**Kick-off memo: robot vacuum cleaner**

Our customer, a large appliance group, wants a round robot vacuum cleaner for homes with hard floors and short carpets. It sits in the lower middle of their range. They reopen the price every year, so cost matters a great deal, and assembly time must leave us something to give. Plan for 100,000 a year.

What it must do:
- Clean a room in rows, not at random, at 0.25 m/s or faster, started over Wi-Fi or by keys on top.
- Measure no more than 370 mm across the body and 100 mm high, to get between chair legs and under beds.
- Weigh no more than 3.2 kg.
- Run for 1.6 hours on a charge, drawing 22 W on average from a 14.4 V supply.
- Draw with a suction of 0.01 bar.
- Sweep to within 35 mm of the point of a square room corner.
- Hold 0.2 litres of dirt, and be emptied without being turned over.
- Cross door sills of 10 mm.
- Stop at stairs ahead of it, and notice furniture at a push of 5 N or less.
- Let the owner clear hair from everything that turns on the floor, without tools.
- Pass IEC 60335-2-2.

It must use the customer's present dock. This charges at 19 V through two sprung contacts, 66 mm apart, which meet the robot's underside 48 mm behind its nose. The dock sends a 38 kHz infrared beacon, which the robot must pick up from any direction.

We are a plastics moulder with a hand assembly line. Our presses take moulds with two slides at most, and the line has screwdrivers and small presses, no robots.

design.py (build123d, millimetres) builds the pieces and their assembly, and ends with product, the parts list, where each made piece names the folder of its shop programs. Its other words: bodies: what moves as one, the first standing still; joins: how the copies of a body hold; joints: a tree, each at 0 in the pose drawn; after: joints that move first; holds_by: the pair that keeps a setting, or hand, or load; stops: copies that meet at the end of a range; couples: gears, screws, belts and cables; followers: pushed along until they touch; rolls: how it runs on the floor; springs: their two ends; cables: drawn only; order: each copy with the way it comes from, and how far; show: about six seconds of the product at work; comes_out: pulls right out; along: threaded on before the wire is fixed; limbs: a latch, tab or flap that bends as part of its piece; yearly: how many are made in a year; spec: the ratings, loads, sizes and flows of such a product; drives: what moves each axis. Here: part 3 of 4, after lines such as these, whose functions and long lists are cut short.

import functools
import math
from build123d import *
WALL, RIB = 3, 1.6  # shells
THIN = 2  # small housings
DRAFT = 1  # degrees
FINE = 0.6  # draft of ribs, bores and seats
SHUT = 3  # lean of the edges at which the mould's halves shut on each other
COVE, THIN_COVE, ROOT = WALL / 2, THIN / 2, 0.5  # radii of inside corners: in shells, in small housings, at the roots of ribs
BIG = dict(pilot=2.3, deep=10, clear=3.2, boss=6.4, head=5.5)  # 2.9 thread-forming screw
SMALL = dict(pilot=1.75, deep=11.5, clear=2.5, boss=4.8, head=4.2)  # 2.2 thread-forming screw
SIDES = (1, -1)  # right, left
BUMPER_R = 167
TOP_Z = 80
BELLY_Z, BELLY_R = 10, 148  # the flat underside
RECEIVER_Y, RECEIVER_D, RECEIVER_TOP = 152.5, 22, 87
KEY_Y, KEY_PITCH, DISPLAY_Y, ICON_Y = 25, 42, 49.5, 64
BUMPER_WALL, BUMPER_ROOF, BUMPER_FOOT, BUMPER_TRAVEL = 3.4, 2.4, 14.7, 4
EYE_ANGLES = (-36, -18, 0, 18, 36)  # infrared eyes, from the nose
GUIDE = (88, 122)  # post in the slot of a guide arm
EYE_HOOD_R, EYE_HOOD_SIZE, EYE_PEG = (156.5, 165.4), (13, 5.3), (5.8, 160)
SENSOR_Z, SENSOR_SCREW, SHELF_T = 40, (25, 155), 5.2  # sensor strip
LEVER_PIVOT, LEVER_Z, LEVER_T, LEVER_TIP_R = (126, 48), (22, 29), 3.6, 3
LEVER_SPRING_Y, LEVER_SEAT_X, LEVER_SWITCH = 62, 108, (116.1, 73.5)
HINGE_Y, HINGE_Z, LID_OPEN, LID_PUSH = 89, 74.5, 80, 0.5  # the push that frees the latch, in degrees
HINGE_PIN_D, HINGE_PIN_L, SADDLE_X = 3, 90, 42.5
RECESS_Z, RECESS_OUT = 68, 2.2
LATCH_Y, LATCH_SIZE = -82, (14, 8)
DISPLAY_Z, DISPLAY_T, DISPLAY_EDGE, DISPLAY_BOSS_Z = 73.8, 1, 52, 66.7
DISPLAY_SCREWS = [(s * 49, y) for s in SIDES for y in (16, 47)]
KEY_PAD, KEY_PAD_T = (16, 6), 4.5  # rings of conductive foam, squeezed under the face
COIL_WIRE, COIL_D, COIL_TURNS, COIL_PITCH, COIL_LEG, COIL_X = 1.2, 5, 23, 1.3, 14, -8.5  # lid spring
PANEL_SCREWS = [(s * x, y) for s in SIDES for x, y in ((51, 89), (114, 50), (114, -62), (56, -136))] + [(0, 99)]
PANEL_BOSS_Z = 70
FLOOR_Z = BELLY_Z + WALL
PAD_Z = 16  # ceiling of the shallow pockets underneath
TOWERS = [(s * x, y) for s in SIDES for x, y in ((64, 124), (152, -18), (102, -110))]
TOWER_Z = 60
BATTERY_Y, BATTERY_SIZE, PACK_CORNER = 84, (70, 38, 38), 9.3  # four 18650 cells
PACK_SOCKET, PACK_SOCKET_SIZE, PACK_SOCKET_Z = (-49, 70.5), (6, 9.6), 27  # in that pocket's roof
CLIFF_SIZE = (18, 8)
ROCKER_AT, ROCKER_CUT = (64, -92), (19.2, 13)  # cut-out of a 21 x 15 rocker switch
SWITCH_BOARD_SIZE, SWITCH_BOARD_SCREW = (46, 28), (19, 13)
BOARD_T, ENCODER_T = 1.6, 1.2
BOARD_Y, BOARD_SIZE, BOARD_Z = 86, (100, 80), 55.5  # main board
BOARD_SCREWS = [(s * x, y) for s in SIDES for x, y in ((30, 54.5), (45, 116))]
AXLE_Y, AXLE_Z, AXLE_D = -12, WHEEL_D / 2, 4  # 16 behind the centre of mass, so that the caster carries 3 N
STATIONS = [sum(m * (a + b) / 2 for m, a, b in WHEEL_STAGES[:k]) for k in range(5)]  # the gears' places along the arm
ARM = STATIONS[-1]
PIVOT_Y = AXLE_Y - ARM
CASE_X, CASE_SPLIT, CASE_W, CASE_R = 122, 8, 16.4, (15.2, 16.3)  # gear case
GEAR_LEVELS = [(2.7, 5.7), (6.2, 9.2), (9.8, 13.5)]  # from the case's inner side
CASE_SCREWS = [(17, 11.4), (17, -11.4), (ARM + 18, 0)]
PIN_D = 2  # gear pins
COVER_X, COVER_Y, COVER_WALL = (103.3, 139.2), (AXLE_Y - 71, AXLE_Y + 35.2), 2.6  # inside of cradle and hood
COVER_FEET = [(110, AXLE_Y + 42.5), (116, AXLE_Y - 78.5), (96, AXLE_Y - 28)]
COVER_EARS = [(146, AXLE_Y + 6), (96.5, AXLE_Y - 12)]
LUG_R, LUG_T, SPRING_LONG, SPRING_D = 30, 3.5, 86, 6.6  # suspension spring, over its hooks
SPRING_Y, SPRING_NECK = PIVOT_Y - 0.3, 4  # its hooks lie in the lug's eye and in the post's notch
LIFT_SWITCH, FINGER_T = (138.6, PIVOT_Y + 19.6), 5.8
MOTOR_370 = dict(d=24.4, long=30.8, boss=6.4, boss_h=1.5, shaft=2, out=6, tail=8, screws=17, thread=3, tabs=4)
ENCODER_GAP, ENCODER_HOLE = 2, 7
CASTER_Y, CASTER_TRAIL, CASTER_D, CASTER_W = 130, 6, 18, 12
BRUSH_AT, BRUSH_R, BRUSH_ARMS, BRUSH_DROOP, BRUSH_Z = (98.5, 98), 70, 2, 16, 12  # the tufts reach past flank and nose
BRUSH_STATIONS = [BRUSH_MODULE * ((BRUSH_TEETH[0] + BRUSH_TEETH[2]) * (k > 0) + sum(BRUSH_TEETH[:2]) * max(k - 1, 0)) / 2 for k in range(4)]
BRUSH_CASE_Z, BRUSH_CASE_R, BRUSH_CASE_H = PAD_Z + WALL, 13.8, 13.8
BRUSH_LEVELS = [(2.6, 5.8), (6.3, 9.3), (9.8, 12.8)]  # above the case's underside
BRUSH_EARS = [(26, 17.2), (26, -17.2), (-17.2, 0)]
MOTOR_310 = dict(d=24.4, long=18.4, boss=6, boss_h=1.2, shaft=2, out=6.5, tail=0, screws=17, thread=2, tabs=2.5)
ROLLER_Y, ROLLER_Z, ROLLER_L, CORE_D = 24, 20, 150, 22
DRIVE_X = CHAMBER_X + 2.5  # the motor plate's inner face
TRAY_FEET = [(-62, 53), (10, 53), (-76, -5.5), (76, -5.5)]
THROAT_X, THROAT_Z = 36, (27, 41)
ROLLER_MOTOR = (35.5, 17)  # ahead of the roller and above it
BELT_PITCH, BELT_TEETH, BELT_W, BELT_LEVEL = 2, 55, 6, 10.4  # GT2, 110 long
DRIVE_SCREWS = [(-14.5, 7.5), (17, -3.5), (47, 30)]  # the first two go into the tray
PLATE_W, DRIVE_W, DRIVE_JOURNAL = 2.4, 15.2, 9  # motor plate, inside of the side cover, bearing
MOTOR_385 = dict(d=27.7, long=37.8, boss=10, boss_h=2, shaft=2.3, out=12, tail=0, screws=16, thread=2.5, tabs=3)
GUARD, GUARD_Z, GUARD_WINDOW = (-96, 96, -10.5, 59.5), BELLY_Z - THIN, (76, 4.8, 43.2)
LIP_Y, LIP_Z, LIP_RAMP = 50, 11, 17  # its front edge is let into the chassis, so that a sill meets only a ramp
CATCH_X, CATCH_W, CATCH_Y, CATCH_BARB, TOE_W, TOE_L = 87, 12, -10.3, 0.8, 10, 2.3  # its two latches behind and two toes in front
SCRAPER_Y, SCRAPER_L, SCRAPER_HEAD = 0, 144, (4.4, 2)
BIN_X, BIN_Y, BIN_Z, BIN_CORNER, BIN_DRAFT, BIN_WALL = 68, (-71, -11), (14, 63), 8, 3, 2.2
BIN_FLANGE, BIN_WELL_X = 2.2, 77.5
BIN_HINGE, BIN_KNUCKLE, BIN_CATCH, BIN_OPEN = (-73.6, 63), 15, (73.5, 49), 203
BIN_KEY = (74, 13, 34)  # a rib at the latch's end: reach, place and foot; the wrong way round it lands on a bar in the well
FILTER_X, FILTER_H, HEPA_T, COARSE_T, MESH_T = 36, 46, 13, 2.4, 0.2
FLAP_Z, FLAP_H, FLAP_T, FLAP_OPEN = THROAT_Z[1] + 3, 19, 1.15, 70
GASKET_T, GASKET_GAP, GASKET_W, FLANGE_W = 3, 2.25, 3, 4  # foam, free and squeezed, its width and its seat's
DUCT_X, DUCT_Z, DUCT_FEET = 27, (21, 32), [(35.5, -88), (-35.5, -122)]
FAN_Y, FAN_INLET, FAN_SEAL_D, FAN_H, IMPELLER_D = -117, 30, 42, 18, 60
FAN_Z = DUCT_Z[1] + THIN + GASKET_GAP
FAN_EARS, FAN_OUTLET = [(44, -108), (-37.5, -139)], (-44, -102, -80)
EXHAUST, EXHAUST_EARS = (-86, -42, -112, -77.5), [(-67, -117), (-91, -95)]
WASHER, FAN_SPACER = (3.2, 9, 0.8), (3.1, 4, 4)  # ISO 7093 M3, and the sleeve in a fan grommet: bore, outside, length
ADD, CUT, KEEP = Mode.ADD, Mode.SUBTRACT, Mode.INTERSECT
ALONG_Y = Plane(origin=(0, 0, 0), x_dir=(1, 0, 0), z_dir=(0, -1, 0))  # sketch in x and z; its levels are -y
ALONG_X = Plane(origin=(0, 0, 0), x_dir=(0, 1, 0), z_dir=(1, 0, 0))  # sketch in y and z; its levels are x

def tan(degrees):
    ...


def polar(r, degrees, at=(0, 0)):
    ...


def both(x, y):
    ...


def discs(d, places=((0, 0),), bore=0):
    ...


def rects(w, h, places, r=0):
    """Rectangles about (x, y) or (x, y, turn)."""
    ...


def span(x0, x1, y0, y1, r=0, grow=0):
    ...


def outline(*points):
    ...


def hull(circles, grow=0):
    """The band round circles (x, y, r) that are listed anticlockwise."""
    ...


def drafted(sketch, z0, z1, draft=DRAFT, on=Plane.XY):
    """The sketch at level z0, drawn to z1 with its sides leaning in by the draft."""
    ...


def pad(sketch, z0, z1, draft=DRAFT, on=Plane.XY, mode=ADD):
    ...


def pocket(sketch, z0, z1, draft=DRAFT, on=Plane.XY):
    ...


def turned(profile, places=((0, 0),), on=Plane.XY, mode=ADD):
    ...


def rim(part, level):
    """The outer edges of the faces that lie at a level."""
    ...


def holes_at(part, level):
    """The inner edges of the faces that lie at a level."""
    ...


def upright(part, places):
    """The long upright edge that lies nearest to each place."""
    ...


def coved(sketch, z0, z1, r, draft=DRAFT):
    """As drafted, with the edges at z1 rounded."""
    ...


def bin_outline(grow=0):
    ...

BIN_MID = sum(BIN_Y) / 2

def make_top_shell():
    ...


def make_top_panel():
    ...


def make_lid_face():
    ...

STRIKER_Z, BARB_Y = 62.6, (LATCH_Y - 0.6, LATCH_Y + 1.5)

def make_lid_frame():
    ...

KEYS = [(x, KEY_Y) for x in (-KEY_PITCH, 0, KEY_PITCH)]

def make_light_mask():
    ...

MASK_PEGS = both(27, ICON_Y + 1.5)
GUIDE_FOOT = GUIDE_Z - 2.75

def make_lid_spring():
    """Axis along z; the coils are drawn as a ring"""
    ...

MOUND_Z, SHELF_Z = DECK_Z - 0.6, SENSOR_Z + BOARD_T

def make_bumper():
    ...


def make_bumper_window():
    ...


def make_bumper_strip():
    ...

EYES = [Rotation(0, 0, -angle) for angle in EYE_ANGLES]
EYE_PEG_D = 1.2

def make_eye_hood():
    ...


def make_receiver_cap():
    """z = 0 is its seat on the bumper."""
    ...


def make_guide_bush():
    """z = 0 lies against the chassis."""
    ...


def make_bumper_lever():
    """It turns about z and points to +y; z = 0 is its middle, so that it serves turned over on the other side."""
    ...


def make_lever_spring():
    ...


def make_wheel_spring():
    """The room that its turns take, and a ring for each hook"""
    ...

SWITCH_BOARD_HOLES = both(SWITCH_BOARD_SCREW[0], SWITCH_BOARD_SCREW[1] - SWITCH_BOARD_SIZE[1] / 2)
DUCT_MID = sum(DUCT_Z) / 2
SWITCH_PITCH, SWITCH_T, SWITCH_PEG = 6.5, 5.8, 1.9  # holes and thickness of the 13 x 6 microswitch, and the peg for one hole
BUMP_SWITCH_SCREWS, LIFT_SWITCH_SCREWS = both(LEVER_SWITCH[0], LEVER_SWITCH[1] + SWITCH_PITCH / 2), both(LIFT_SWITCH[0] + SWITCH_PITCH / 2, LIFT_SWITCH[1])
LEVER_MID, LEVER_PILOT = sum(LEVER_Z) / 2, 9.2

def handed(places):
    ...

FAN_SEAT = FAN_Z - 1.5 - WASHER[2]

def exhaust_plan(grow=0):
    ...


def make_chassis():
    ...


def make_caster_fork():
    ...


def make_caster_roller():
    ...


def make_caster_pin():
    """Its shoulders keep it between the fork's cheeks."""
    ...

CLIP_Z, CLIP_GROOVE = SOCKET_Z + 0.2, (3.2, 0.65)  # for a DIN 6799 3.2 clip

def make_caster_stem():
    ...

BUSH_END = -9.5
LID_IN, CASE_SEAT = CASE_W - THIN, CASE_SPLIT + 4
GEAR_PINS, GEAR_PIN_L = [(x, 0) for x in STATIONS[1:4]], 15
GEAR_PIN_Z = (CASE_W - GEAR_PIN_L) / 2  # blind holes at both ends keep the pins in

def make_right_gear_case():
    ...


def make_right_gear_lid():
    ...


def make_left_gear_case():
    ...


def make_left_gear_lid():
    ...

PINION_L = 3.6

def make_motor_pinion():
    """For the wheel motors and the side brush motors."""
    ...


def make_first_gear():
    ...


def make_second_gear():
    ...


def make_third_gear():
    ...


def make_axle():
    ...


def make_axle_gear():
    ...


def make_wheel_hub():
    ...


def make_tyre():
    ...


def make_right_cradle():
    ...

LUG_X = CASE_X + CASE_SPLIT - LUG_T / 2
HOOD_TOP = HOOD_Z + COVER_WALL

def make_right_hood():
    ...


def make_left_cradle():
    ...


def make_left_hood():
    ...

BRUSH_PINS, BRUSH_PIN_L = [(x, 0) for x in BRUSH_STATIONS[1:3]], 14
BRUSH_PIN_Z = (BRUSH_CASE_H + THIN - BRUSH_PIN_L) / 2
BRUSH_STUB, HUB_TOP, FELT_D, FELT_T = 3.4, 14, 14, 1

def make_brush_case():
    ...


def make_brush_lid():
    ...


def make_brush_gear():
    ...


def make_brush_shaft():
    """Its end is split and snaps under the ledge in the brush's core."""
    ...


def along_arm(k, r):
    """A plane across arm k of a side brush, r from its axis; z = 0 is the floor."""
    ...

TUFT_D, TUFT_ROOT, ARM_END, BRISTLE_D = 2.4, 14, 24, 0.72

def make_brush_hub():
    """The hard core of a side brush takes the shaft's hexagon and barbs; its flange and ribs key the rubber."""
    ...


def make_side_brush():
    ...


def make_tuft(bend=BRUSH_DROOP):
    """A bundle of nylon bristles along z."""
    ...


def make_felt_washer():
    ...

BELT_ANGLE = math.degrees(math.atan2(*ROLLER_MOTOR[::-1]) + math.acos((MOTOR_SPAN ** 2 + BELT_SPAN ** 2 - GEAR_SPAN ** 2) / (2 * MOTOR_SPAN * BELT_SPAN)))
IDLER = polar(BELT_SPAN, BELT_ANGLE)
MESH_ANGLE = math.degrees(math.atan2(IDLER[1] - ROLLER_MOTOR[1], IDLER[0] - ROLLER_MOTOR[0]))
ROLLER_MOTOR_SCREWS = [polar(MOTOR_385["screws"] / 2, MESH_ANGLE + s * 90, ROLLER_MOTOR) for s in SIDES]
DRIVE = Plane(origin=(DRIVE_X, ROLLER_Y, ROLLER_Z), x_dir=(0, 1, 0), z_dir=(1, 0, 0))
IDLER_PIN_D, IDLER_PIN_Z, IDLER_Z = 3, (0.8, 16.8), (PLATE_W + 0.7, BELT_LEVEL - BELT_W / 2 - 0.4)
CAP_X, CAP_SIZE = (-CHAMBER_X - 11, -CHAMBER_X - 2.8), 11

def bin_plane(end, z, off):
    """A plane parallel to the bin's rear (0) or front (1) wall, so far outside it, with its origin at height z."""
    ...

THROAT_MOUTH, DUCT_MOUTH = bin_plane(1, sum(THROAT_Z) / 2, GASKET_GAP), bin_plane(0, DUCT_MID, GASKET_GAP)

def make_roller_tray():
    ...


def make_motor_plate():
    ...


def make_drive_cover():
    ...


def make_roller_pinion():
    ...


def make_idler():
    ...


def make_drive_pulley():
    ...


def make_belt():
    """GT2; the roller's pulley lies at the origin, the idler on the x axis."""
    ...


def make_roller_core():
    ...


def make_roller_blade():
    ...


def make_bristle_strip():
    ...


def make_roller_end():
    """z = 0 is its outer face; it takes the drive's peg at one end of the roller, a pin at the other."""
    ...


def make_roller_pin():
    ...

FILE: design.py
@functools.cache
def make_roller_cap():
    """z = 0 faces the roller."""
    long = CAP_X[1] - CAP_X[0]
    with BuildPart() as cap:
        add(coved(rects(CAP_SIZE, CAP_SIZE, [(0, 0)], 3), 0, long, THIN_COVE + 0.2, FINE))
        turned([(0, 0), (2.95, 0), (2.95, 4), (2.5, 4), (2.45, long - 1.5), (0, long - 1.5)], mode=CUT)  # seat of a 3 x 6 x 4 bush
    return cap.part


CATCH_Z, CATCH_TAB_Z = FLOOR_Z + 0.15, 4  # toes and barbs lie on the chassis's floor; the tabs hang between the wheels
CATCH_BOW, CATCH_T, CATCH_GAP = (CATCH_Y + 3.5, 20), 1.6, 2  # the middle of a latch's bow, its wall, and the gap inside it


def catch_gap():
    y, z = CATCH_BOW
    with BuildSketch() as gap:
        add(discs(CATCH_GAP, [CATCH_BOW]))
        add(outline((y + CATCH_GAP / 2, z), (y - CATCH_GAP / 2, z), (CATCH_Y + 1.85, FLOOR_Z), (CATCH_Y + 1.75, CATCH_TAB_Z), (y + CATCH_GAP / 2 + 0.2, CATCH_TAB_Z)))
    return gap.sketch


def catch_side():
    """A latch of the guard: a hairpin spring whose free leg has a square barb and ends in a tab, which a finger pushes forward."""
    (y, z), r, crest = CATCH_BOW, CATCH_GAP / 2 + CATCH_T, CATCH_Y - CATCH_BARB
    with BuildSketch() as side:
        add(discs(2 * r, [CATCH_BOW]))
        add(outline((y + r, z), (y - r, z), (CATCH_Y + 0.55, CATCH_Z + 3.5), (crest, CATCH_Z + 0.6), (crest, CATCH_Z), (CATCH_Y + 0.2, CATCH_Z),
                    (CATCH_Y + 0.3, CATCH_TAB_Z), (y, CATCH_TAB_Z), (y, BELLY_Z), (y + r + 0.15, BELLY_Z)))
        add(catch_gap(), mode=CUT)
    return side.sketch


def catch_width(x):
    """A latch's sides, with their draft."""
    half = [(CATCH_W / 2 - abs(z - BELLY_Z) * tan(SHUT), z) for z in (0, BELLY_Z, CATCH_BOW[1] + 4)]
    return drafted(outline(*[(x + w, z) for w, z in half], *[(x - w, z) for w, z in half[::-1]]), 0, 20, 0, ALONG_Y)


@functools.cache
def make_guard():
    """Its toes are hooked over the chassis's floor, and it is swung up until the latches catch."""
    left, right, rear, front = GUARD
    root = CATCH_BOW[0] + CATCH_GAP / 2 + 0.125
    toe = [(-2, LIP_Z), (0, LIP_Z), (0, CATCH_Z), (TOE_L, CATCH_Z), (TOE_L, CATCH_Z + 1.2), (TOE_L - 0.6, CATCH_Z + 1.8), (-1.9, CATCH_Z + 1.8)]
    with BuildPart() as guard:
        with BuildSketch() as plan:
            add(span(left, right, root, front, 1))
            add(span(CATCH_W / 2 + 2 - CATCH_X, CATCH_X - CATCH_W / 2 - 2, rear, ROLLER_Y, 2))
            add(span(DRIVE_X - 0.5, right + 5, ROLLER_Y - 9, ROLLER_Y + 13, 2), mode=CUT)  # for the drive
        pad(plan.sketch, BELLY_Z, GUARD_Z, 3)
        pad(span(left, right, LIP_Y, front, 1), BELLY_Z, LIP_Z, 0)
        split(bisect_by=Plane(origin=(0, front, BELLY_Z + 0.3), z_dir=(0, -tan(LIP_RAMP), 1)), keep=Keep.TOP)
        pocket(span(-GUARD_WINDOW[0], GUARD_WINDOW[0], *GUARD_WINDOW[1:], 1), GUARD_Z, BELLY_Z, FINE)
        pocket(rects(SCRAPER_L + 0.6, 1.8, [(0, SCRAPER_Y)]), GUARD_Z, BELLY_Z, 0)
        for x in (CATCH_X, -CATCH_X):
            pad(outline(*[(front + y, z) for y, z in toe]), x - TOE_W / 2, x + TOE_W / 2, 0, ALONG_X)
            with BuildPart():
                pad(catch_side(), x - CATCH_W, x + CATCH_W, 0, ALONG_X)
                add(catch_width(x), mode=KEEP)
        pad(rects(4, 7, [(sum(CAP_X) / 2, ROLLER_Y)]), BELLY_Z, ROLLER_Z - CAP_SIZE / 2 - 0.05, FINE)  # holds the roller's cap up
        pocket(rects(1.4, 4.4, [(sum(CAP_X) / 2, ROLLER_Y)]), GUARD_Z, ROLLER_Z - CAP_SIZE / 2 - THIN, FINE)
    return guard.part


SCRAPER_SIDE = [(0.45, 0), (0.85, GUARD_Z - 1), (0.85, BELLY_Z), (SCRAPER_HEAD[0] / 2, BELLY_Z), (SCRAPER_HEAD[0] / 2, BELLY_Z + SCRAPER_HEAD[1])]  # its lip lies on the floor
SCRAPER = SCRAPER_SIDE + [(-y, z) for y, z in SCRAPER_SIDE[::-1]]


@functools.cache
def make_scraper():
    with BuildPart() as scraper:
        pad(outline(*SCRAPER), -SCRAPER_L / 2, SCRAPER_L / 2, 0)
    return scraper.part


# ---------------------------------------------------------------- bin and air path

BIN_FLOOR = BIN_Z[0] + BIN_WALL
BIN_SEAL_T, BIN_SEAL_W, BIN_COVER_Z = 2, 3, BIN_Z[1] + 1.5  # the foam is squeezed from 2 to 1.5
LATCH_W, LATCH_BARB, LATCH_TAB = 12, 0.8, 9
RAIL_ROOT = 0.8  # the filters' corners are rounded more
FILTER_RIM, FILTER_WEDGE = 4, BIN_DRAFT + FINE  # the coarse filter is a wedge between the HEPA filter and two rails
FILTER_SEAT = bin_plane(0, BIN_FLOOR + FILTER_H / 2 - 0.25, 0).location * Rotation(0, 180, 0) * Location((0, 0, BIN_WALL * math.cos(math.radians(BIN_DRAFT))))  # the rear wall's inside
COARSE_PLACE = FILTER_SEAT * Location((0, -HEPA_T * tan(BIN_DRAFT), GASKET_GAP + HEPA_T))
RAIL_Y = (COARSE_PLACE * Location((0, -FILTER_H / 2, COARSE_T))).position.Y
FILTER_TOPS = [(COARSE_PLACE * Location((0, FILTER_H / 2 + up, z))).position for up, z in ((HEPA_T * tan(BIN_DRAFT), -HEPA_T / 2), (0, COARSE_T / 2))]


def bin_windows():
    return [*drafted(span(-THROAT_X + 0.5, THROAT_X - 0.5, THROAT_Z[0] + 0.3, THROAT_Z[1] - 0.3, 2), 0, -BIN_Y[1] + 4.6, FINE, ALONG_Y),
            *drafted(span(-DUCT_X + 0.5, DUCT_X - 0.5, DUCT_Z[0] + 0.3, DUCT_Z[1] - 0.3, 2), 80, -BIN_Y[0] - 4.6, FINE, ALONG_Y)]


def bin_pin_holes(d, reach):
    return [solid for s in SIDES for solid in drafted(discs(d, [BIN_HINGE]), -BIN_MID + s * (BIN_KNUCKLE - 6), -BIN_MID + s * reach, 0, ALONG_Y)]


def latch_eye():
    """The inside of the eye that the cover's latch goes through, with its lead-in."""
    inner, half, top = BIN_X + 1.2, LATCH_W / 2 + 0.6, BIN_Z[1]
    return [*drafted(span(inner, BIN_CATCH[0] + (top - BIN_CATCH[1]) * tan(DRAFT), BIN_MID - half, BIN_MID + half), top, BIN_CATCH[1]),
            *drafted(span(inner + 0.5, BIN_CATCH[0] + 1.3, BIN_MID - half, BIN_MID + half), top, top - 3, 22)]


@functools.cache
def make_bin():
    top = BIN_Z[1]
    with BuildPart() as box:
        pad(bin_outline(), top, BIN_Z[0], BIN_DRAFT)
        fillet(rim(box, BIN_Z[0]), 3)
        pad(bin_outline(BIN_FLANGE), top, top - THIN, 0)
        fillet(holes_at(box, top - THIN), THIN_COVE)
        pad(span(BIN_X - 2, BIN_CATCH[0] + 2.6, BIN_MID - LATCH_W / 2 - 2.4, BIN_MID + LATCH_W / 2 + 2.4, 1), top, BIN_CATCH[1])
        add(latch_eye(), mode=CUT)
        pad(span(BIN_X - 2.5, BIN_KEY[0], BIN_MID + BIN_KEY[1] - 1, BIN_MID + BIN_KEY[1] + 1), top, BIN_KEY[2], FINE)
        with BuildPart(mode=CUT) as room:
            pad(bin_outline(-BIN_WALL), top, BIN_FLOOR, BIN_DRAFT)
            fillet(rim(room, BIN_FLOOR), 1.2)
        with BuildPart():  # the rails that the filters slide in
            with BuildSketch() as rails:
                for s in SIDES:
                    add(span(s * FILTER_X, s * (FILTER_X + 2.4), BIN_Y[0], RAIL_Y + 2.4))
                    add(span(s * (FILTER_X - FILTER_RIM), s * (FILTER_X + 2.4), RAIL_Y, RAIL_Y + 2.4))
            pad(rails.sketch, BIN_FLOOR - 0.5, top, FINE)
            pad(bin_outline(-BIN_WALL / 2), top, BIN_Z[0], BIN_DRAFT, mode=KEEP)
        fillet(upright(box, [p for x in (FILTER_X, FILTER_X + 2.4) for p in both(x, BIN_Y[0] + BIN_WALL)]), RAIL_ROOT)  # it runs on along the floor
        for s in SIDES:  # lugs of the hinge
            level = -BIN_MID + s * (BIN_KNUCKLE + 0.15)
            pad(discs(4.8, [BIN_HINGE]), level, level + s * 3.6, 0, ALONG_Y)
            pad(span(BIN_HINGE[0], -BIN_X - 1, top - 2.4, top), level, level + s * 3.6, 0, ALONG_Y)
        add(bin_pin_holes(PIN_D - 0.03, 30), mode=CUT)
        add(bin_windows(), mode=CUT)
    return box.part


GRIPS = both(19, BIN_MID + 11)
LATCH_X = BIN_CATCH[0] - 2.1  # the arm's inner face


def latch_width():
    """The latch tapers from its root to its tab."""
    half = [(LATCH_W / 2 - abs(z - BIN_COVER_Z) * tan(SHUT), z) for z in (BIN_CATCH[1] - LATCH_TAB - 1, BIN_COVER_Z, BIN_COVER_Z + THIN + 1)]
    return drafted(outline(*[(BIN_MID + w, z) for w, z in half], *[(BIN_MID - w, z) for w, z in half[::-1]]), 0, BIN_WELL_X, 0, ALONG_X)


@functools.cache
def make_bin_cover():
    """A finger presses the latch's tab, under the bin's eye, toward the bin."""
    low, top, (edge, catch) = BIN_COVER_Z, BIN_COVER_Z + THIN, BIN_CATCH
    latch = [(BIN_X, low), (LATCH_X, low), (LATCH_X + 0.26, catch - LATCH_TAB), (edge - 0.8, catch - LATCH_TAB), (edge - 0.25, catch - 4),
             (edge + LATCH_BARB, catch - 0.6), (edge + LATCH_BARB, catch - 0.05), (edge - 0.3, catch - 0.05), (edge - 0.5, top), (BIN_X, top)]
    with BuildPart() as cover:
        pad(bin_outline(BIN_FLANGE), low, top)
        with BuildPart():
            pad(outline(*latch), -BIN_MID - LATCH_W, -BIN_MID + LATCH_W, 0, ALONG_Y)
            add(latch_width(), mode=KEEP)
        add(coved(rects(27.6, 23.6, GRIPS, 7.8), low, low - 11, THIN_COVE + 1.8, 3))  # two finger wells leave a grip between them
        fillet(holes_at(cover, low), THIN_COVE)
        pad(rects(2 * BIN_X - 12, 1.4, [(0, GRIPS[0][1] + s * 10.6) for s in SIDES]), low, low - 9, FINE)  # ribs keep it flat on its seal
        for _, y, z in FILTER_TOPS:  # it shuts only when both filters are home
            pad(rects(2 * (FILTER_X - FILTER_RIM - 1), 1.4, [(0, y)]), low, z + 0.15, FINE)
        add(coved(rects(24.2, 20.2, GRIPS, 6), top, low - 9.2, THIN_COVE, 3), mode=CUT)
        for s in SIDES:  # knuckles
            level = -BIN_MID + s * (BIN_KNUCKLE - 0.15)
            pad(discs(5, [BIN_HINGE]), level, level - s * 3.8, 0, ALONG_Y)
            pad(outline((BIN_HINGE[0] - 2.5, BIN_HINGE[1]), (BIN_HINGE[0] + 2.5, BIN_HINGE[1]), (BIN_HINGE[0] + 2.55, low), (-BIN_X, low), (-BIN_X, top), (BIN_HINGE[0] - 2.4, top)), level, level - s * 3.8, 0, ALONG_Y)
        add(bin_pin_holes(PIN_D + 0.2, 30), mode=CUT)
    return cover.part


def bin_seal_plan():
    with BuildSketch() as plan:
        add(bin_outline(1))
        add(bin_outline(1 - BIN_SEAL_W), mode=CUT)
    return plan.sketch


def frame_plan(half, levels):
    with BuildSketch() as plan:
        add(rects(2 * (half + GASKET_W), levels[1] - levels[0] + 2 * GASKET_W, [(0, 0)], 3))
        add(rects(2 * half, levels[1] - levels[0], [(0, 0)], 2), mode=CUT)
    return plan.sketch


def flat(sketch, thick):
    with BuildPart() as sheet:
        pad(sketch, 0, thick, 0)
    return sheet.part


def make_bin_seal():
    return flat(bin_seal_plan(), BIN_SEAL_T)


def make_throat_gasket():
    return flat(frame_plan(THROAT_X, THROAT_Z), GASKET_T)


def make_duct_gasket():
    return flat(frame_plan(DUCT_X, DUCT_Z), GASKET_T)


FILTER_SEAL = (FILTER_X - FILTER_RIM, (FILTER_RIM - FILTER_H / 2, FILTER_H / 2 - FILTER_RIM))  # its opening


def make_filter_seal():
    """On the HEPA filter's rim, it shuts the clean side off against the bin's rear wall."""
    return flat(frame_plan(*FILTER_SEAL), GASKET_T)


def make_fan_gasket():
    return flat(discs(FAN_SEAL_D, bore=FAN_INLET), GASKET_T)


def make_key_pad():
    return flat(discs(KEY_PAD[0], bore=KEY_PAD[1]), KEY_PAD_T)


FOAM_T = 10
FLAP_X, FLAP_PIN = THROAT_X + 2, (2, 3)  # half its width; its pivots


def make_exhaust_foam():
    return flat(exhaust_plan(-1.4), FOAM_T)  # a little larger than its box


@functools.cache
def make_inlet_flap():
    """z = 0 lies on the bin's front wall; it hangs freely from its pivots, at y = 0."""
    with BuildPart() as flap:
        pad(span(-FLAP_X, FLAP_X, -FLAP_H, 0), FLAP_T, 0)
        pad(discs(FLAP_PIN[0], [(0, FLAP_T)]), -FLAP_X - FLAP_PIN[1], FLAP_X + FLAP_PIN[1], 0, ALONG_X)
    return flap.part


@functools.cache
def make_flap_hinge():
    """Its two open bearings are shut by the bin's wall."""
    reach, thick = FLAP_X + FLAP_PIN[1] + 0.3, 2 * FLAP_T + 1.2
    with BuildPart() as bar:
        with BuildSketch() as plan:
            add(span(-reach - 1.6, reach + 1.6, -3, 4.2, 1))
            add(span(-FLAP_X - 0.3, FLAP_X + 0.3, -4, 1.6), mode=CUT)
        pad(plan.sketch, 0, thick)
        pocket(span(-reach, reach, -FLAP_T, FLAP_T), 0, 2 * FLAP_T, 0)
    return bar.part


MESH = (2 - FILTER_X, FILTER_X - 2, 1.5 - FILTER_H / 2, FILTER_H / 2 - 1.5, 1)


def make_filter_mesh():
    """Woven polyester with openings of 0.25; drawn as a sheet"""
    return flat(span(*MESH), MESH_T)


@functools.cache
def make_coarse_filter():
    """The frame of the mesh; z = 0 lies on the HEPA filter. Its sides are wedges, and a finger lifts it by the tab."""
    half, top = FILTER_X - 0.2, FILTER_H / 2
    with BuildPart() as grid:
        pad(rects(2 * half, FILTER_H, [(0, 0)], 1), 0, COARSE_T + FILTER_H * tan(FILTER_WEDGE))
        split(bisect_by=Plane(origin=(0, -top, COARSE_T), z_dir=(0, -tan(FILTER_WEDGE), 1)), keep=Keep.BOTTOM)
        pocket(rects(2 * half - 6, FILTER_H + 2, [(0, 0)]), COARSE_T, 2 * FILTER_RIM, -DRAFT)
        pad(span(-10, 10, top - 2.2, top - 0.2), COARSE_T, 10)
        pocket(rects(14.6, 18.6, [(16.4 * (k - 1.5), s * 10.2) for k in range(4) for s in SIDES], 1), 0, COARSE_T, -DRAFT)
        pocket(span(*MESH), 0, MESH_T, 0)
    return grid.part


@functools.cache
def make_hepa_filter():
    """z = 0 is its clean side, where the rim stands 4 proud of the pleats."""
    pleat = 4
    with BuildPart() as cartridge:
        pad(rects(2 * FILTER_X - 0.2, FILTER_H, [(0, 0)], 1), 0, HEPA_T, 0)
        pocket(rects(2 * (FILTER_X - FILTER_RIM), FILTER_H - 2 * FILTER_RIM, [(0, 0)]), 0, HEPA_T, 0)
        folds = [(-FILTER_X + 2 + k * pleat / 2, 4 + (HEPA_T - 6) * (k % 2)) for k in range(int(4 * (FILTER_X - 2) / pleat) + 1)]
        pad(outline(*folds, *[(x, z + 1.2) for x, z in folds[::-1]]), -FILTER_H / 2 + 2, FILTER_H / 2 - 2, 0, ALONG_Y)
    return cartridge.part


def duct_plan():
    return hull([(0, FAN_Y, DUCT_X + THIN - 0.4), (0, BIN_Y[0], DUCT_X + THIN + 0.1)])


def duct_room():
    """It narrows from the mouth to the round end."""
    far = FAN_Y - DUCT_X
    with BuildPart() as room:
        pad(hull([(0, FAN_Y, DUCT_X - (BIN_Y[0] - FAN_Y) * tan(FINE)), (0, BIN_Y[0], DUCT_X)]), 0, TOP_Z, 0)
        pad(outline(*[(y, z + s * (y - BIN_Y[0]) * tan(FINE)) for y, z, s in ((far, DUCT_Z[0], -1), (-60, DUCT_Z[0], -1), (-60, DUCT_Z[1], 1), (far, DUCT_Z[1], 1))]), -50, 50, 0, ALONG_X, KEEP)
        fillet(room.edges().filter_by(lambda e: e.position_at(0.5).Y < BIN_Y[0] and abs(e.tangent_at(0.5).Z) < 0.5), THIN_COVE)
    return room.part

@functools.cache
def make_fan_duct():
    with BuildPart() as duct:
        for z, s in zip(DUCT_Z, (-1, 1)):
            add(coved(duct_plan(), DUCT_MID, z + s * THIN, THIN_COVE + THIN))
            pad(span(-DUCT_X - FLANGE_W - 0.2, DUCT_X + FLANGE_W + 0.2, DUCT_MOUTH.origin.Y - 2.4, -60), DUCT_MID, z + s * FLANGE_W)
        split(bisect_by=DUCT_MOUTH, keep=Keep.TOP)
        for x, y in DUCT_FEET:
            pad(hull([(x, y, 3.8), (math.copysign(DUCT_X, x), y, 4.5)]), DUCT_MID, DUCT_MID - THIN, 0)
        pocket(discs(BIG["clear"], DUCT_FEET), DUCT_MID, DUCT_MID - THIN, 0)
        add(duct_room(), mode=CUT)
        pocket(discs(FAN_INLET, [(0, FAN_Y)]), DUCT_MID, FAN_Z, 0)
    return duct.part


EXHAUST_TOP = FAN_Z + FAN_H + 0.2


def exhaust_mouth():
    return drafted(span(FAN_OUTLET[0] - 2, FAN_OUTLET[0] + 5, FAN_OUTLET[1] - 0.4, FAN_OUTLET[2] + 0.4), FAN_Z, EXHAUST_TOP, FINE)


def exhaust_body():
    return coved(exhaust_plan(0.2), FAN_Z, EXHAUST_TOP + THIN, THIN_COVE + THIN, SHUT)


@functools.cache
def make_exhaust_hood():
    with BuildPart() as hood:
        add(exhaust_body())
        for x, y in EXHAUST_EARS:
            pad(hull([(x, y, 3.8), (max(x, EXHAUST[0] + 2), max(y, EXHAUST[2] + 2), 4.5)]), FAN_Z, FAN_Z + THIN, 0)
        pocket(discs(BIG["clear"], EXHAUST_EARS), FAN_Z, FAN_Z + THIN, 0)
        add(coved(exhaust_plan(-1.7), FAN_Z, EXHAUST_TOP, THIN_COVE, SHUT), mode=CUT)
        add(exhaust_mouth(), mode=CUT)
        pad(rects(14, 2, [(sum(EXHAUST[:2]) / 2 - 6, sum(EXHAUST[2:]) / 2 + s * 7) for s in SIDES]), EXHAUST_TOP, FLOOR_Z + FOAM_T - 0.5, FINE)  # vanes that keep the foam down
    return hood.part


# ---------------------------------------------------------------- circuit boards


def board(sketch, holes, thick):
    with BuildPart() as plate:
        pad(sketch, 0, thick, 0)
        for d, places in holes:
            pocket(discs(d, places), 0, thick, 0)
    return plate.part


def make_main_board():
    return board(rects(*BOARD_SIZE, [(0, 0)], 3), [(BIG["clear"], [(x, y - BOARD_Y) for x, y in BOARD_SCREWS])], BOARD_T)


def make_switch_board():
    return board(rects(*SWITCH_BOARD_SIZE, [(0, 0)], 2), [(BIG["clear"], SWITCH_BOARD_HOLES)], BOARD_T)


def make_display_board():
    with BuildSketch() as plan:
        add(span(-54, 54, KEY_Y - 14, DISPLAY_EDGE))
        add(span(-32, 32, KEY_Y, ICON_Y + 6))
        fillet(plan.vertices(), 2)
    return board(plan.sketch, [(SMALL["clear"], DISPLAY_SCREWS), (2, MASK_PEGS)], DISPLAY_T)


SENSOR_R = (150, BUMPER_R - BUMPER_WALL - 1)
EYE_HOLES = [tuple((eye * Location(p)).position)[:2] for eye in EYES for p in both(*EYE_PEG)]


def make_sensor_strip():
    with BuildSketch() as plan:
        add(discs(2 * SENSOR_R[1], bore=2 * SENSOR_R[0]))
        add(outline((0, 0), polar(250, 90 - EYE_ANGLES[-1] - 4), polar(250, 90 - EYE_ANGLES[0] + 4)), mode=KEEP)
        add(span(-34, 34, 139, 155))
        fillet(plan.vertices(), 1.5)
    return board(plan.sketch, [(SMALL["clear"], both(*SENSOR_SCREW)), (EYE_PEG_D + 0.1, EYE_HOLES)], BOARD_T)


ENCODER_END = 24
ENCODER_TABS = [(0, s * MOTOR_370["d"] / 3) for s in SIDES]


def make_encoder_board():
    """It narrows toward the plug, and so stays 4 above the chassis's floor when the wheel drops."""
    return board(hull([(0, 0, 11.5), (ENCODER_END - 3, -4.5, 3), (ENCODER_END - 3, 4.5, 3)]), [(ENCODER_HOLE, [(0, 0)]), (2.6, ENCODER_TABS)], ENCODER_T)


# ---------------------------------------------------------------- bought parts

METRIC_HEADS, TAPPING_HEADS = {2: (4, 1.6), 2.5: (5, 2.1), 3: (5.6, 2.4)}, {2: (3.8, 1.66), 2.2: (4.2, 1.8), 2.9: (5.5, 2.4)}


@functools.cache
def make_screw(d, long, metric=False):
    """Pan head; those that form their own threads are pointed."""
    (head, high), point = (METRIC_HEADS[d], 0.12 * d) if metric else (TAPPING_HEADS[d], 0.8 * d)
    with BuildPart() as screw:
        turned([(0, -long), (0.1 * d if point > 1 else d / 2 - point, -long), (d / 2, point - long), (d / 2, 0), (head / 2, 0), (head / 2, high / 2), (head * 0.31, high), (0, high)])
        for turn in (0, 90):
            pocket(rects(head * 0.5, d * 0.22, [(0, 0, turn)]), high, high * 0.4, 0)
    return screw.part


@functools.cache
def make_pin(d, long):
    with BuildPart() as pin:
        turned([(0, 0), (0.4 * d, 0), (d / 2, d / 10), (d / 2, long - d / 10), (0.4 * d, long), (0, long)])
    return pin.part


@functools.cache
def make_ring(bore, outer, long):
    """A bush, a washer or a ring magnet."""
    with BuildPart() as ring:
        pad(discs(outer, bore=bore), 0, long, 0)
        chamfer(ring.edges().filter_by(GeomType.CIRCLE), min(0.2, long / 8))
    return ring.part


def make_fan_spacer():
    return flat(discs(FAN_SPACER[1], bore=FAN_SPACER[0]), FAN_SPACER[2])


def make_clip():
    with BuildPart() as clip:
        pad(discs(7, bore=3.2), 0, 0.6, 0)
        pocket(outline((0, 1.35), (0, -1.35), (4, -1.6), (4, 1.6)), 0, 0.6, 0)
    return clip.part


@functools.cache
def make_grommet():
    with BuildPart() as grommet:
        turned([(2, -1.5), (4.5, -1.5), (4.5, 0), (3, 0), (3, 1.5), (4.5, 1.5), (4.5, 3), (2, 3)])
    return grommet.part


def make_motor(size):
    """The can's front lies on z = 0, its screws and terminals along y."""
    r, long = size["d"] / 2, size["long"]
    with BuildPart() as can:
        turned([(0, size["boss_h"]), (size["boss"] / 2, size["boss_h"]), (size["boss"] / 2, 0), (r - 0.6, 0), (r, -0.6), (r, 3 - long), (r - 0.5, 3 - long), (r - 0.5, -long), (3, -long), (3, -long - 1.5), (0, -long - 1.5)])
        pad(rects(2.4, 0.4, [(0, s * size["d"] / 3) for s in SIDES]), -long, -long - size["tabs"], 0)
        pocket(discs(size["thread"], [(0, s * size["screws"] / 2) for s in SIDES]), 0, -4, 0)
        pocket(discs(size["shaft"] + 0.04), size["boss_h"], -long - 2 if size["tail"] else 1 - long, 0)
    return can.part


def make_motor_shaft(size):
    with BuildPart() as shaft:
        pad(discs(size["shaft"]), size["out"], -size["long"] - size["tail"] if size["tail"] else 1.1 - size["long"], 0)
        chamfer(shaft.edges().group_by(Axis.Z)[-1], 0.2)
    return shaft.part


SWITCH_HINGE, SWITCH_LIFT = (-5.4, 5.3), 12.5


@functools.cache
def make_switch_case():
    """13 x 6 microswitch lying on z = 0: its origin between its holes, the lever at +y, the terminals at -y."""
    with BuildPart() as case:
        pad(span(-6.4, 6.4, -1.5, 5, 0.5), 0, SWITCH_T, 0)
        pocket(discs(2.06, both(SWITCH_PITCH / 2, 0)), 0, SWITCH_T, 0)
        pocket(discs(1.3, [SWITCH_HINGE]), SWITCH_T / 2 - 1.7, SWITCH_T / 2 + 1.7, 0)
        pad(rects(0.5, 3.5, [(x, -3.25) for x in (-5.08, 0, 5.08)]), SWITCH_T / 2 - 0.6, SWITCH_T / 2 + 0.6, 0)
    return case.part


@functools.cache
def make_switch_lever():
    with BuildPart() as lever:
        with BuildSketch() as blade:
            add(discs(1.2, [SWITCH_HINGE]))
            add(rects(10.8, 0.3, [(*polar(5.4, SWITCH_LIFT, SWITCH_HINGE), SWITCH_LIFT)]))
        pad(blade.sketch, SWITCH_T / 2 - 1.6, SWITCH_T / 2 + 1.6, 0)
    return lever.part


def make_rocker_housing():
    """Its rim seats on z = 0 and faces +z."""
    long, wide = ROCKER_CUT
    with BuildPart() as housing:
        pad(rects(21, 15, [(0, 0)], 1), 0, 2, 8)
        pad(rects(long - 0.3, wide - 0.3, [(0, 0)]), 0, -12.5, 0)
        for s in SIDES:
            pad(outline(*[(s * x, z) for x, z in ((long / 2 - 0.2, -WALL), (long / 2 + 0.55, -WALL - 0.1), (long / 2 - 0.2, -8))]), -2.9, 2.9, 0, ALONG_Y)
        pocket(rects(long - 2.3, wide - 1.7, [(0, 0)]), 2, -4.6, 0)
        pocket(discs(1.3, [(0, 1)]), -wide / 2 + 0.4, wide / 2 - 0.4, 0, ALONG_Y)
        pad(rects(0.8, 4.8, [(0, 0), (7, 0)]), -12.5, -20, 0)
    return housing.part


def make_rocker():
    r, wide = ROCKER_CUT[0] / 2 - 1.3, ROCKER_CUT[1] / 2 - 1
    with BuildPart() as rocker:
        with BuildSketch() as side:
            add(discs(2 * r, [(0, 1)]))
            add(outline((-r - 1, 2.3), (-0.2, 2.3), (r + 1, 5.7), (r + 1, 0.6), (-r - 1, -2.6)), mode=KEEP)
        pad(side.sketch, -wide, wide, 0, ALONG_Y)
        pad(discs(1.2, [(0, 1)]), -wide - 0.55, wide + 0.55, 0, ALONG_Y)
    return rocker.part


@functools.cache
def make_cliff_sensor():
    """Its flange seats on z = 0; it looks down."""
    long, wide = CLIFF_SIZE
    with BuildPart() as sensor:
        pad(rects(long, wide, [(0, 0)]), -WALL - 2.5, 8, 0)
        pad(rects(long + 2.4, wide + 1.6, [(0, 0)], 1), 0, 1, 0)
        for s in SIDES:
            pad(outline(*[(s * x, z) for x, z in ((long / 2, -WALL), (long / 2 + 0.55, -WALL - 0.1), (long / 2, -WALL - 2.4))]), -2, 2, 0, ALONG_Y)
        pocket(discs(5, both(4, 0)), -WALL - 2.5, -WALL, 0)
    return sensor.part


CLAW_PIVOT = (3.2, 57.6)


def make_latch_body():
    long, wide = LATCH_SIZE
    low, catch = RECESS_Z - 13.4, RECESS_Z - WALL
    with BuildPart() as body:
        pad(rects(long, wide, [(0, 0)]), RECESS_Z, low, 0)
        pad(rects(long + 3, wide + 1, [(0, 0)], 1), RECESS_Z, RECESS_Z + 0.9, 0)
        for s in SIDES:
            pad(outline(*[(s * x, z) for x, z in ((long / 2, catch), (long / 2 + 0.6, catch - 0.1), (long / 2, catch - 5))]), -2, 2, 0, ALONG_Y)
        pocket(span(-2.8, long / 2 - 0.8, -2.6, 2.6), RECESS_Z + 1, low + 1, 0)
        pocket(discs(1.7, [CLAW_PIVOT]), -wide / 2, wide / 2, 0, ALONG_Y)
    return body.part


def make_latch_claw():
    x, z = CLAW_PIVOT
    jaw = STRIKER_Z + 1.82
    with BuildPart() as claw:
        pad(outline((x - 1.2, z - 1), (x + 1, z - 1), (x + 0.2, jaw + 1.6), (1.8, jaw + 1.6), (0.6, jaw + 0.4), (0.6, jaw), (x - 1.2, jaw)), -2.45, 2.45, 0, ALONG_Y)
        pad(discs(1.6, [CLAW_PIVOT]), -LATCH_SIZE[1] / 2, LATCH_SIZE[1] / 2, 0, ALONG_Y)
    return claw.part


def make_receiver():
    """A 38 kHz receiver under a cone mirror; z = 0 is the cap's ceiling."""
    with BuildPart() as module:
        turned([(0, 0), (5, 0), (5, -0.8), (1.5, -4), (1.5, -5), (4.5, -5), (4.5, -11), (0, -11)])
    return module.part


def make_battery():
    long, wide, high = BATTERY_SIZE
    with BuildPart() as pack:
        pad(rects(wide, high, [(0, high / 2)], PACK_CORNER), -long / 2, long / 2, 0, ALONG_X)
    return pack.part


PACK_SOCKET_ENDS = (-4, 7)


def make_pack_socket():
    """Its flange seats on z = 0; the pack's plug goes in from below."""
    wide, long = PACK_SOCKET_SIZE
    with BuildPart() as socket:
        pad(rects(wide, long, [(0, 0)]), *PACK_SOCKET_ENDS, 0)
        pad(rects(wide + 2.6, long, [(0, 0)]), -1, 0, 0)
        for s in SIDES:
            pad(outline(*[(s * x, z) for x, z in ((wide / 2, WALL), (wide / 2 + 0.6, WALL + 0.1), (wide / 2, WALL + 3))]), -2, 2, 0, ALONG_Y)
    return socket.part


VOLUTE_R, FAN_CAP = IMPELLER_D / 2 + 5, (30, 9)


def volute(grow):
    with BuildSketch() as plan:
        add(discs(2 * (VOLUTE_R + grow)))
        add(span(FAN_OUTLET[0] + 2 * grow, 0, FAN_OUTLET[1] - FAN_Y - grow, FAN_OUTLET[2] - FAN_Y + grow))
        add(hull([(0, FAN_OUTLET[2] - FAN_Y - 30, 30 + grow), (1, 0, VOLUTE_R - 1.5 + grow)]))
    return plan.sketch


def make_blower():
    """Its inlet lies on z = 0."""
    ears = [(x, y - FAN_Y) for x, y in FAN_EARS]
    with BuildPart() as housing:
        pad(volute(0), 0, FAN_H, 0)
        for x, y in ears:
            pad(hull([(x, y, 5.2), (x / 2, y / 2, 9)]), 0, 1.5, 0)
        pocket(discs(6, ears), 0, 1.5, 0)
        pocket(volute(-1.5), 1.5, FAN_H - 1.5, 0)
        pocket(discs(FAN_INLET), 0, 1.5, 0)
        pad(discs(FAN_CAP[0]), FAN_H, FAN_H + FAN_CAP[1], 3)
        pocket(discs(3.04), 2, FAN_H + FAN_CAP[1] - 2, 0)
    return housing.part


def make_impeller():
    top = FAN_H - 2.2
    with BuildPart() as wheel:
        turned([(0, 7), (3, 7), (6, top - 1.2), (IMPELLER_D / 2, top - 1.2), (IMPELLER_D / 2, top), (1.5, top), (1.5, FAN_H + FAN_CAP[1] - 2.1), (0, FAN_H + FAN_CAP[1] - 2.1)])
        pad(discs(IMPELLER_D, bore=FAN_INLET), 2.2, 3.2, 0)
        pad(rects(19, 1, [(*polar(20.5, 40 * k), 40 * k + 52) for k in range(9)]), 3.2, top - 1.2, 0)
    return wheel.part


# ---------------------------------------------------------------- places


def at(x=0, y=0, z=0, turn=(0, 0, 0)):
    return Location((x, y, z), turn)


def frame(origin, x, z):
    return Plane(origin=origin, x_dir=x, z_dir=z).location


OVER, ROUND = (180, 0, 0), (0, 180, 0)  # turned over about x, about y
ARMS = [frame((s * CASE_X, PIVOT_Y, AXLE_Z), (0, 1, 0), (s, 0, 0)) for s in SIDES]
WHEELS = [arm * at(ARM) for arm in ARMS]
BOXES = [at(x, y, BRUSH_CASE_Z, (0, 0, 180 * (x > 0))) for x, y in both(*BRUSH_AT)]
BRUSH_MOTORS = [box * at(BRUSH_STATIONS[3], 0, BRUSH_CASE_H + THIN, turn) for box, turn in zip(BOXES, (OVER, ROUND))]  # plus terminals to the front
BRUSHES = [at(x, y, 0, (0, 0, 90 + math.copysign(45, x))) for x, y in both(*BRUSH_AT)]
ROLLER = frame((0, ROLLER_Y, ROLLER_Z), (0, 1, 1), (1, 0, 0))
ROLLER_ENDS = [ROLLER * at(z=ROLLER_L / 2, turn=OVER), ROLLER * at(z=-ROLLER_L / 2)]
ROLLER_CAP = frame((CAP_X[1], ROLLER_Y, ROLLER_Z), (0, 1, 0), (-1, 0, 0))
SIDE_DRIVE = DRIVE.location
ROLLER_MOTOR_PLACE = SIDE_DRIVE * at(*ROLLER_MOTOR, 0, (0, 0, MESH_ANGLE))
SWITCHES = [*[frame((x, y, HOOD_TOP + SWITCH_T * (x < 0)), (-x, 0, 0), (0, 0, x)) for x, y in both(*LIFT_SWITCH)],
            *[frame((x, y, LEVER_MID + math.copysign(SWITCH_T / 2, x)), (0, 1, 0), (0, 0, -x)) for x, y in both(*LEVER_SWITCH)]]
LID_SPRING = frame((COIL_X, HINGE_Y, HINGE_Z), (0, 1, 0), (1, 0, 0))
ROCKER = at(*ROCKER_AT, PAD_Z, OVER)
FLAP = bin_plane(1, FLAP_Z, 0).location * at(turn=OVER) * at(z=BIN_WALL * math.cos(math.radians(BIN_DRAFT)))
SCREW, SHORT, LONG = (2.9, 9.5), (2.2, 9.5), (2.9, 13)
FAN_WASHER_Z = FAN_SEAT + WASHER[2] + FAN_SPACER[2]  # the screw clamps the spacer; the grommet is squeezed by a ninth

if __name__ == "__main__":
    assembly = Compound(children=[
        at() * make_chassis(),  # Chassis-1
        at() * make_top_shell(),  # Top shell-1
        at() * make_top_panel(),  # Top panel-1
        *[at(*p, TOWER_Z - WALL, OVER) * make_screw(*SCREW) for p in TOWERS],  # Shell screw
        *[at(*p, PANEL_BOSS_Z - THIN, OVER) * make_screw(*SHORT) for p in PANEL_SCREWS],  # Panel screw
        at() * make_lid_face(),  # Lid face-1
        at() * make_lid_frame(),  # Lid frame-1
        at(z=DISPLAY_Z) * make_display_board(),  # Display board-1
        at() * make_light_mask(),  # Light mask-1
        *[at(*p, DISPLAY_Z + DISPLAY_T) * make_key_pad() for p in KEYS],  # Key pad
        *[at(*p, DISPLAY_Z + DISPLAY_T) * make_screw(2.2, 6.5) for p in DISPLAY_SCREWS],  # Display screw
        frame((-HINGE_PIN_L / 2, HINGE_Y, HINGE_Z), (0, 1, 0), (1, 0, 0)) * make_pin(HINGE_PIN_D, HINGE_PIN_L),  # Lid pin-1
        LID_SPRING * make_lid_spring(),  # Lid spring-1
        at(0, LATCH_Y) * make_latch_body(),  # Latch-1
        at(0, LATCH_Y) * make_latch_claw(),  # Latch claw-1
        at() * make_bumper(),  # Bumper-1
        at() * make_bumper_window(),  # Bumper window-1
        at() * make_bumper_strip(),  # Bumper strip-1
        at(0, RECEIVER_Y, MOUND_Z) * make_receiver_cap(),  # Receiver cap-1
        at(0, RECEIVER_Y, RECEIVER_TOP - THIN) * make_receiver(),  # Receiver-1
        at(z=SENSOR_Z) * make_sensor_strip(),  # Sensor strip-1
        *[eye * at(z=SHELF_Z) * make_eye_hood() for eye in EYES],  # Eye hood
        *[at(*p, SENSOR_Z, OVER) * make_screw(2.2, 6.5) for p in both(*SENSOR_SCREW)],  # Strip screw
        *[at(*p, PAD_Z) * make_guide_bush() for p in both(*GUIDE)],  # Guide bush
        *[at(*p, GUIDE_FOOT, OVER) * make_screw(*LONG) for p in both(*GUIDE)],  # Guide screw
        *[at(x, y, LEVER_MID, (0, 180 * (x < 0), 0)) * make_bumper_lever() for x, y in both(*LEVER_PIVOT)],  # Bumper lever
        *[at(*p, LEVER_Z[1] + 0.15) * make_ring(*WASHER) for p in both(*LEVER_PIVOT)],  # Lever washer
        *[at(*p, LEVER_Z[1] + 0.15 + WASHER[2]) * make_screw(*SHORT) for p in both(*LEVER_PIVOT)],  # Lever screw
        *[frame((x, y, LEVER_MID), (0, 1, 0), (x, 0, 0)) * make_lever_spring() for x, y in both(LEVER_SEAT_X, LEVER_SPRING_Y)],  # Lever spring
        *[place * make_switch_case() for place in SWITCHES],  # Microswitch
        *[place * make_switch_lever() for place in SWITCHES],  # Microswitch lever
        *[at(*p, z + SWITCH_T) * make_screw(2, 12) for places, z in ((LIFT_SWITCH_SCREWS, HOOD_TOP), (BUMP_SWITCH_SCREWS, LEVER_MID - SWITCH_T / 2)) for p in places],  # Switch screw
        at() * make_right_cradle(),  # Right cradle-1
        at() * make_left_cradle(),  # Left cradle-1
        at() * make_right_hood(),  # Right hood-1
        at() * make_left_hood(),  # Left hood-1
        *[at(*p, AXLE_Z + COVER_WALL) * make_screw(*SHORT) for p in handed(COVER_EARS)],  # Hood screw
        *[at(*p, AXLE_Z + COVER_WALL) * make_screw(*LONG) for p in handed(COVER_FEET)],  # Module screw
        *[frame((x, y, AXLE_Z + LUG_R), (1, 0, 0), (0, 1, 0)) * make_wheel_spring() for x, y in both(LUG_X, SPRING_Y)],  # Wheel spring
        ARMS[0] * make_right_gear_case(),  # Right gear case-1
        ARMS[1] * make_left_gear_case(),  # Left gear case-1
        ARMS[0] * make_right_gear_lid(),  # Right gear lid-1
        ARMS[1] * make_left_gear_lid(),  # Left gear lid-1
        *[arm * at(*p, CASE_SEAT) * make_screw(*SHORT) for arm in ARMS for p in CASE_SCREWS],  # Case screw
        *[arm * make_motor(MOTOR_370) for arm in ARMS],  # Wheel motor
        *[arm * make_motor_shaft(MOTOR_370) for arm in ARMS],  # Wheel motor shaft
        *[arm * at(0, s * MOTOR_370["screws"] / 2, THIN) * make_screw(3, 5, metric=True) for arm in ARMS for s in SIDES],  # Wheel motor screw
        *[arm * at(z=-MOTOR_370["long"] - ENCODER_GAP, turn=OVER) * make_encoder_board() for arm in ARMS],  # Encoder board
        *[arm * at(z=-MOTOR_370["long"] - MOTOR_370["tail"] + 0.2) * make_ring(2.04, 6, 3) for arm in ARMS],  # Encoder magnet
        *[arm * at(z=MOTOR_370["out"] - PINION_L - 0.1) * make_motor_pinion() for arm in ARMS],  # Motor pinion
        *[arm * at(*p, GEAR_PIN_Z) * make_pin(PIN_D, GEAR_PIN_L) for arm in ARMS for p in GEAR_PINS],  # Gear pin
        *[arm * at(STATIONS[1], 0, GEAR_LEVELS[0][1]) * make_first_gear() for arm in ARMS],  # First gear
        *[arm * at(STATIONS[2], 0, GEAR_LEVELS[1][1]) * make_second_gear() for arm in ARMS],  # Second gear
        *[arm * at(STATIONS[3], 0, GEAR_LEVELS[2][0], OVER) * make_third_gear() for arm in ARMS],  # Third gear
        *[wheel * make_axle_gear() for wheel in WHEELS],  # Axle gear
        *[wheel * make_axle() for wheel in WHEELS],  # Axle
        *[wheel * at(z=z) * make_ring(AXLE_D, 8, 4) for wheel in WHEELS for z in (BUSH_END, THIN - 4)],  # Axle bush
        *[wheel * make_wheel_hub() for wheel in WHEELS],  # Wheel hub
        *[wheel * make_tyre() for wheel in WHEELS],  # Tyre
        at(0, CASTER_Y) * make_caster_fork(),  # Caster fork-1
        at(0, CASTER_Y) * make_caster_stem(),  # Caster stem-1
        at(0, CASTER_Y, CLIP_Z + 0.02) * make_clip(),  # Caster clip-1
        at(0, CASTER_Y - CASTER_TRAIL, CASTER_D / 2, (0, 90, 0)) * make_caster_roller(),  # Caster roller-1
        at(0, CASTER_Y - CASTER_TRAIL, CASTER_D / 2, (0, 90, 0)) * make_caster_pin(),  # Caster pin-1
        *[box * make_brush_case() for box in BOXES],  # Brush case
        *[box * make_brush_lid() for box in BOXES],  # Brush lid
        *[box * at(*p, BRUSH_CASE_H + THIN) * make_screw(*SHORT) for box in BOXES for p in BRUSH_EARS],  # Gearbox screw
        *[place * make_motor(MOTOR_310) for place in BRUSH_MOTORS],  # Brush motor
        *[place * make_motor_shaft(MOTOR_310) for place in BRUSH_MOTORS],  # Brush motor shaft
        *[place * at(0, s * MOTOR_310["screws"] / 2, THIN) * make_screw(2, 5, metric=True) for place in BRUSH_MOTORS for s in SIDES],  # Brush motor screw
        *[place * at(z=MOTOR_310["out"] - PINION_L - 0.2) * make_motor_pinion() for place in BRUSH_MOTORS],  # Motor pinion
        *[box * at(*p, BRUSH_PIN_Z) * make_pin(PIN_D, BRUSH_PIN_L) for box in BOXES for p in BRUSH_PINS],  # Brush pin
        *[box * at(BRUSH_STATIONS[n], 0, BRUSH_LEVELS[n][0], ROUND) * make_brush_gear() for n in (1, 2) for box in BOXES],  # Brush gear
        *[place * at(z=BRUSH_CASE_Z) * make_brush_shaft() for place in BRUSHES],  # Brush shaft
        *[place * at(z=HUB_TOP) * make_felt_washer() for place in BRUSHES],  # Felt washer
        *[place * make_brush_hub() for place in BRUSHES],  # Brush hub
        *[place * make_side_brush() for place in BRUSHES],  # Side brush
        *[place * along_arm(k, TUFT_ROOT).location * make_tuft() for place in BRUSHES for k in range(BRUSH_ARMS)],  # Tuft
        at() * make_roller_tray(),  # Roller tray-1
        *[at(*p, ROLLER_Z + WALL) * make_screw(*SCREW) for p in TRAY_FEET],  # Tray screw
        SIDE_DRIVE * make_motor_plate(),  # Motor plate-1
        SIDE_DRIVE * make_drive_cover(),  # Drive cover-1
        *[SIDE_DRIVE * at(*p, DRIVE_W + THIN) * make_screw(*SHORT) for p in DRIVE_SCREWS],  # Cover screw
        ROLLER_MOTOR_PLACE * make_motor(MOTOR_385),  # Roller motor-1
        ROLLER_MOTOR_PLACE * make_motor_shaft(MOTOR_385),  # Roller motor shaft-1
        *[SIDE_DRIVE * at(*p, PLATE_W) * make_screw(2.5, 5, metric=True) for p in ROLLER_MOTOR_SCREWS],  # Roller motor screw
        SIDE_DRIVE * at(*ROLLER_MOTOR, PLATE_W + 0.2) * make_roller_pinion(),  # Roller pinion-1
        SIDE_DRIVE * at(*IDLER, IDLER_PIN_Z[0]) * make_pin(IDLER_PIN_D, IDLER_PIN_Z[1] - IDLER_PIN_Z[0]),  # Idler pin-1
        SIDE_DRIVE * at(*IDLER) * make_idler(),  # Idler-1
        SIDE_DRIVE * make_drive_pulley(),  # Drive pulley-1
        SIDE_DRIVE * at(0, 0, BELT_LEVEL, (0, 0, BELT_ANGLE)) * make_belt(),  # Belt-1
        ROLLER * make_roller_core(),  # Roller core-1
        *[ROLLER * at(turn=(0, 0, a)) * make_roller_blade() for a in (0, 180)],  # Roller blade
        *[ROLLER * at(turn=(0, 0, a)) * make_bristle_strip() for a in (90, 270)],  # Bristle strip
        *[place * make_roller_end() for place in ROLLER_ENDS],  # Roller end
        ROLLER_ENDS[1] * make_roller_pin(),  # Roller pin-1
        ROLLER_CAP * make_roller_cap(),  # Roller cap-1
        ROLLER_CAP * make_ring(3, 6, 4),  # Roller bush-1
        at() * make_guard(),  # Guard-1
        at(0, SCRAPER_Y) * ALONG_X.location * make_scraper(),  # Scraper-1
        at() * make_bin(),  # Bin-1
        at() * make_bin_cover(),  # Bin cover-1
        *[frame((BIN_HINGE[0], BIN_MID + s * (BIN_KNUCKLE - 4), BIN_HINGE[1]), (1, 0, 0), (0, s, 0)) * make_pin(PIN_D, 8) for s in SIDES],  # Bin pin
        at(z=BIN_COVER_Z - BIN_SEAL_T) * make_bin_seal(),  # Bin seal-1
        FLAP * make_inlet_flap(),  # Inlet flap-1
        FLAP * make_flap_hinge(),  # Flap hinge-1
        COARSE_PLACE * make_coarse_filter(),  # Coarse filter-1
        COARSE_PLACE * make_filter_mesh(),  # Filter mesh-1
        FILTER_SEAT * at(z=GASKET_GAP) * make_hepa_filter(),  # HEPA filter-1
        FILTER_SEAT * at(z=GASKET_GAP - GASKET_T) * make_filter_seal(),  # Filter seal-1
        THROAT_MOUTH.location * at(z=-GASKET_T) * make_throat_gasket(),  # Throat gasket-1
        DUCT_MOUTH.location * at(z=-GASKET_T) * make_duct_gasket(),  # Duct gasket-1
        at() * make_fan_duct(),  # Fan duct-1
        *[at(*p, DUCT_MID) * make_screw(*SCREW) for p in DUCT_FEET],  # Duct screw
        at(0, FAN_Y, FAN_Z - GASKET_GAP) * make_fan_gasket(),  # Fan gasket-1
        at(0, FAN_Y, FAN_Z) * make_blower(),  # Blower-1
        at(0, FAN_Y, FAN_Z) * make_impeller(),  # Impeller-1

        *[at(*p, FAN_Z) * make_grommet() for p in FAN_EARS],  # Fan grommet
        *[at(*p, FAN_SEAT + WASHER[2]) * make_fan_spacer() for p in FAN_EARS],  # Fan spacer
        *[at(*p, z) * make_ring(*WASHER) for z in (FAN_SEAT, FAN_WASHER_Z) for p in FAN_EARS],  # Fan washer
        *[at(*p, FAN_WASHER_Z + WASHER[2]) * make_screw(*LONG) for p in FAN_EARS],  # Fan screw
        at(z=FLOOR_Z) * make_exhaust_foam(),  # Exhaust foam-1
        at() * make_exhaust_hood(),  # Exhaust hood-1
        *[at(*p, FAN_Z + THIN) * make_screw(*SCREW) for p in EXHAUST_EARS],  # Exhaust screw
        at(0, BOARD_Y, BOARD_Z) * make_main_board(),  # Main board-1
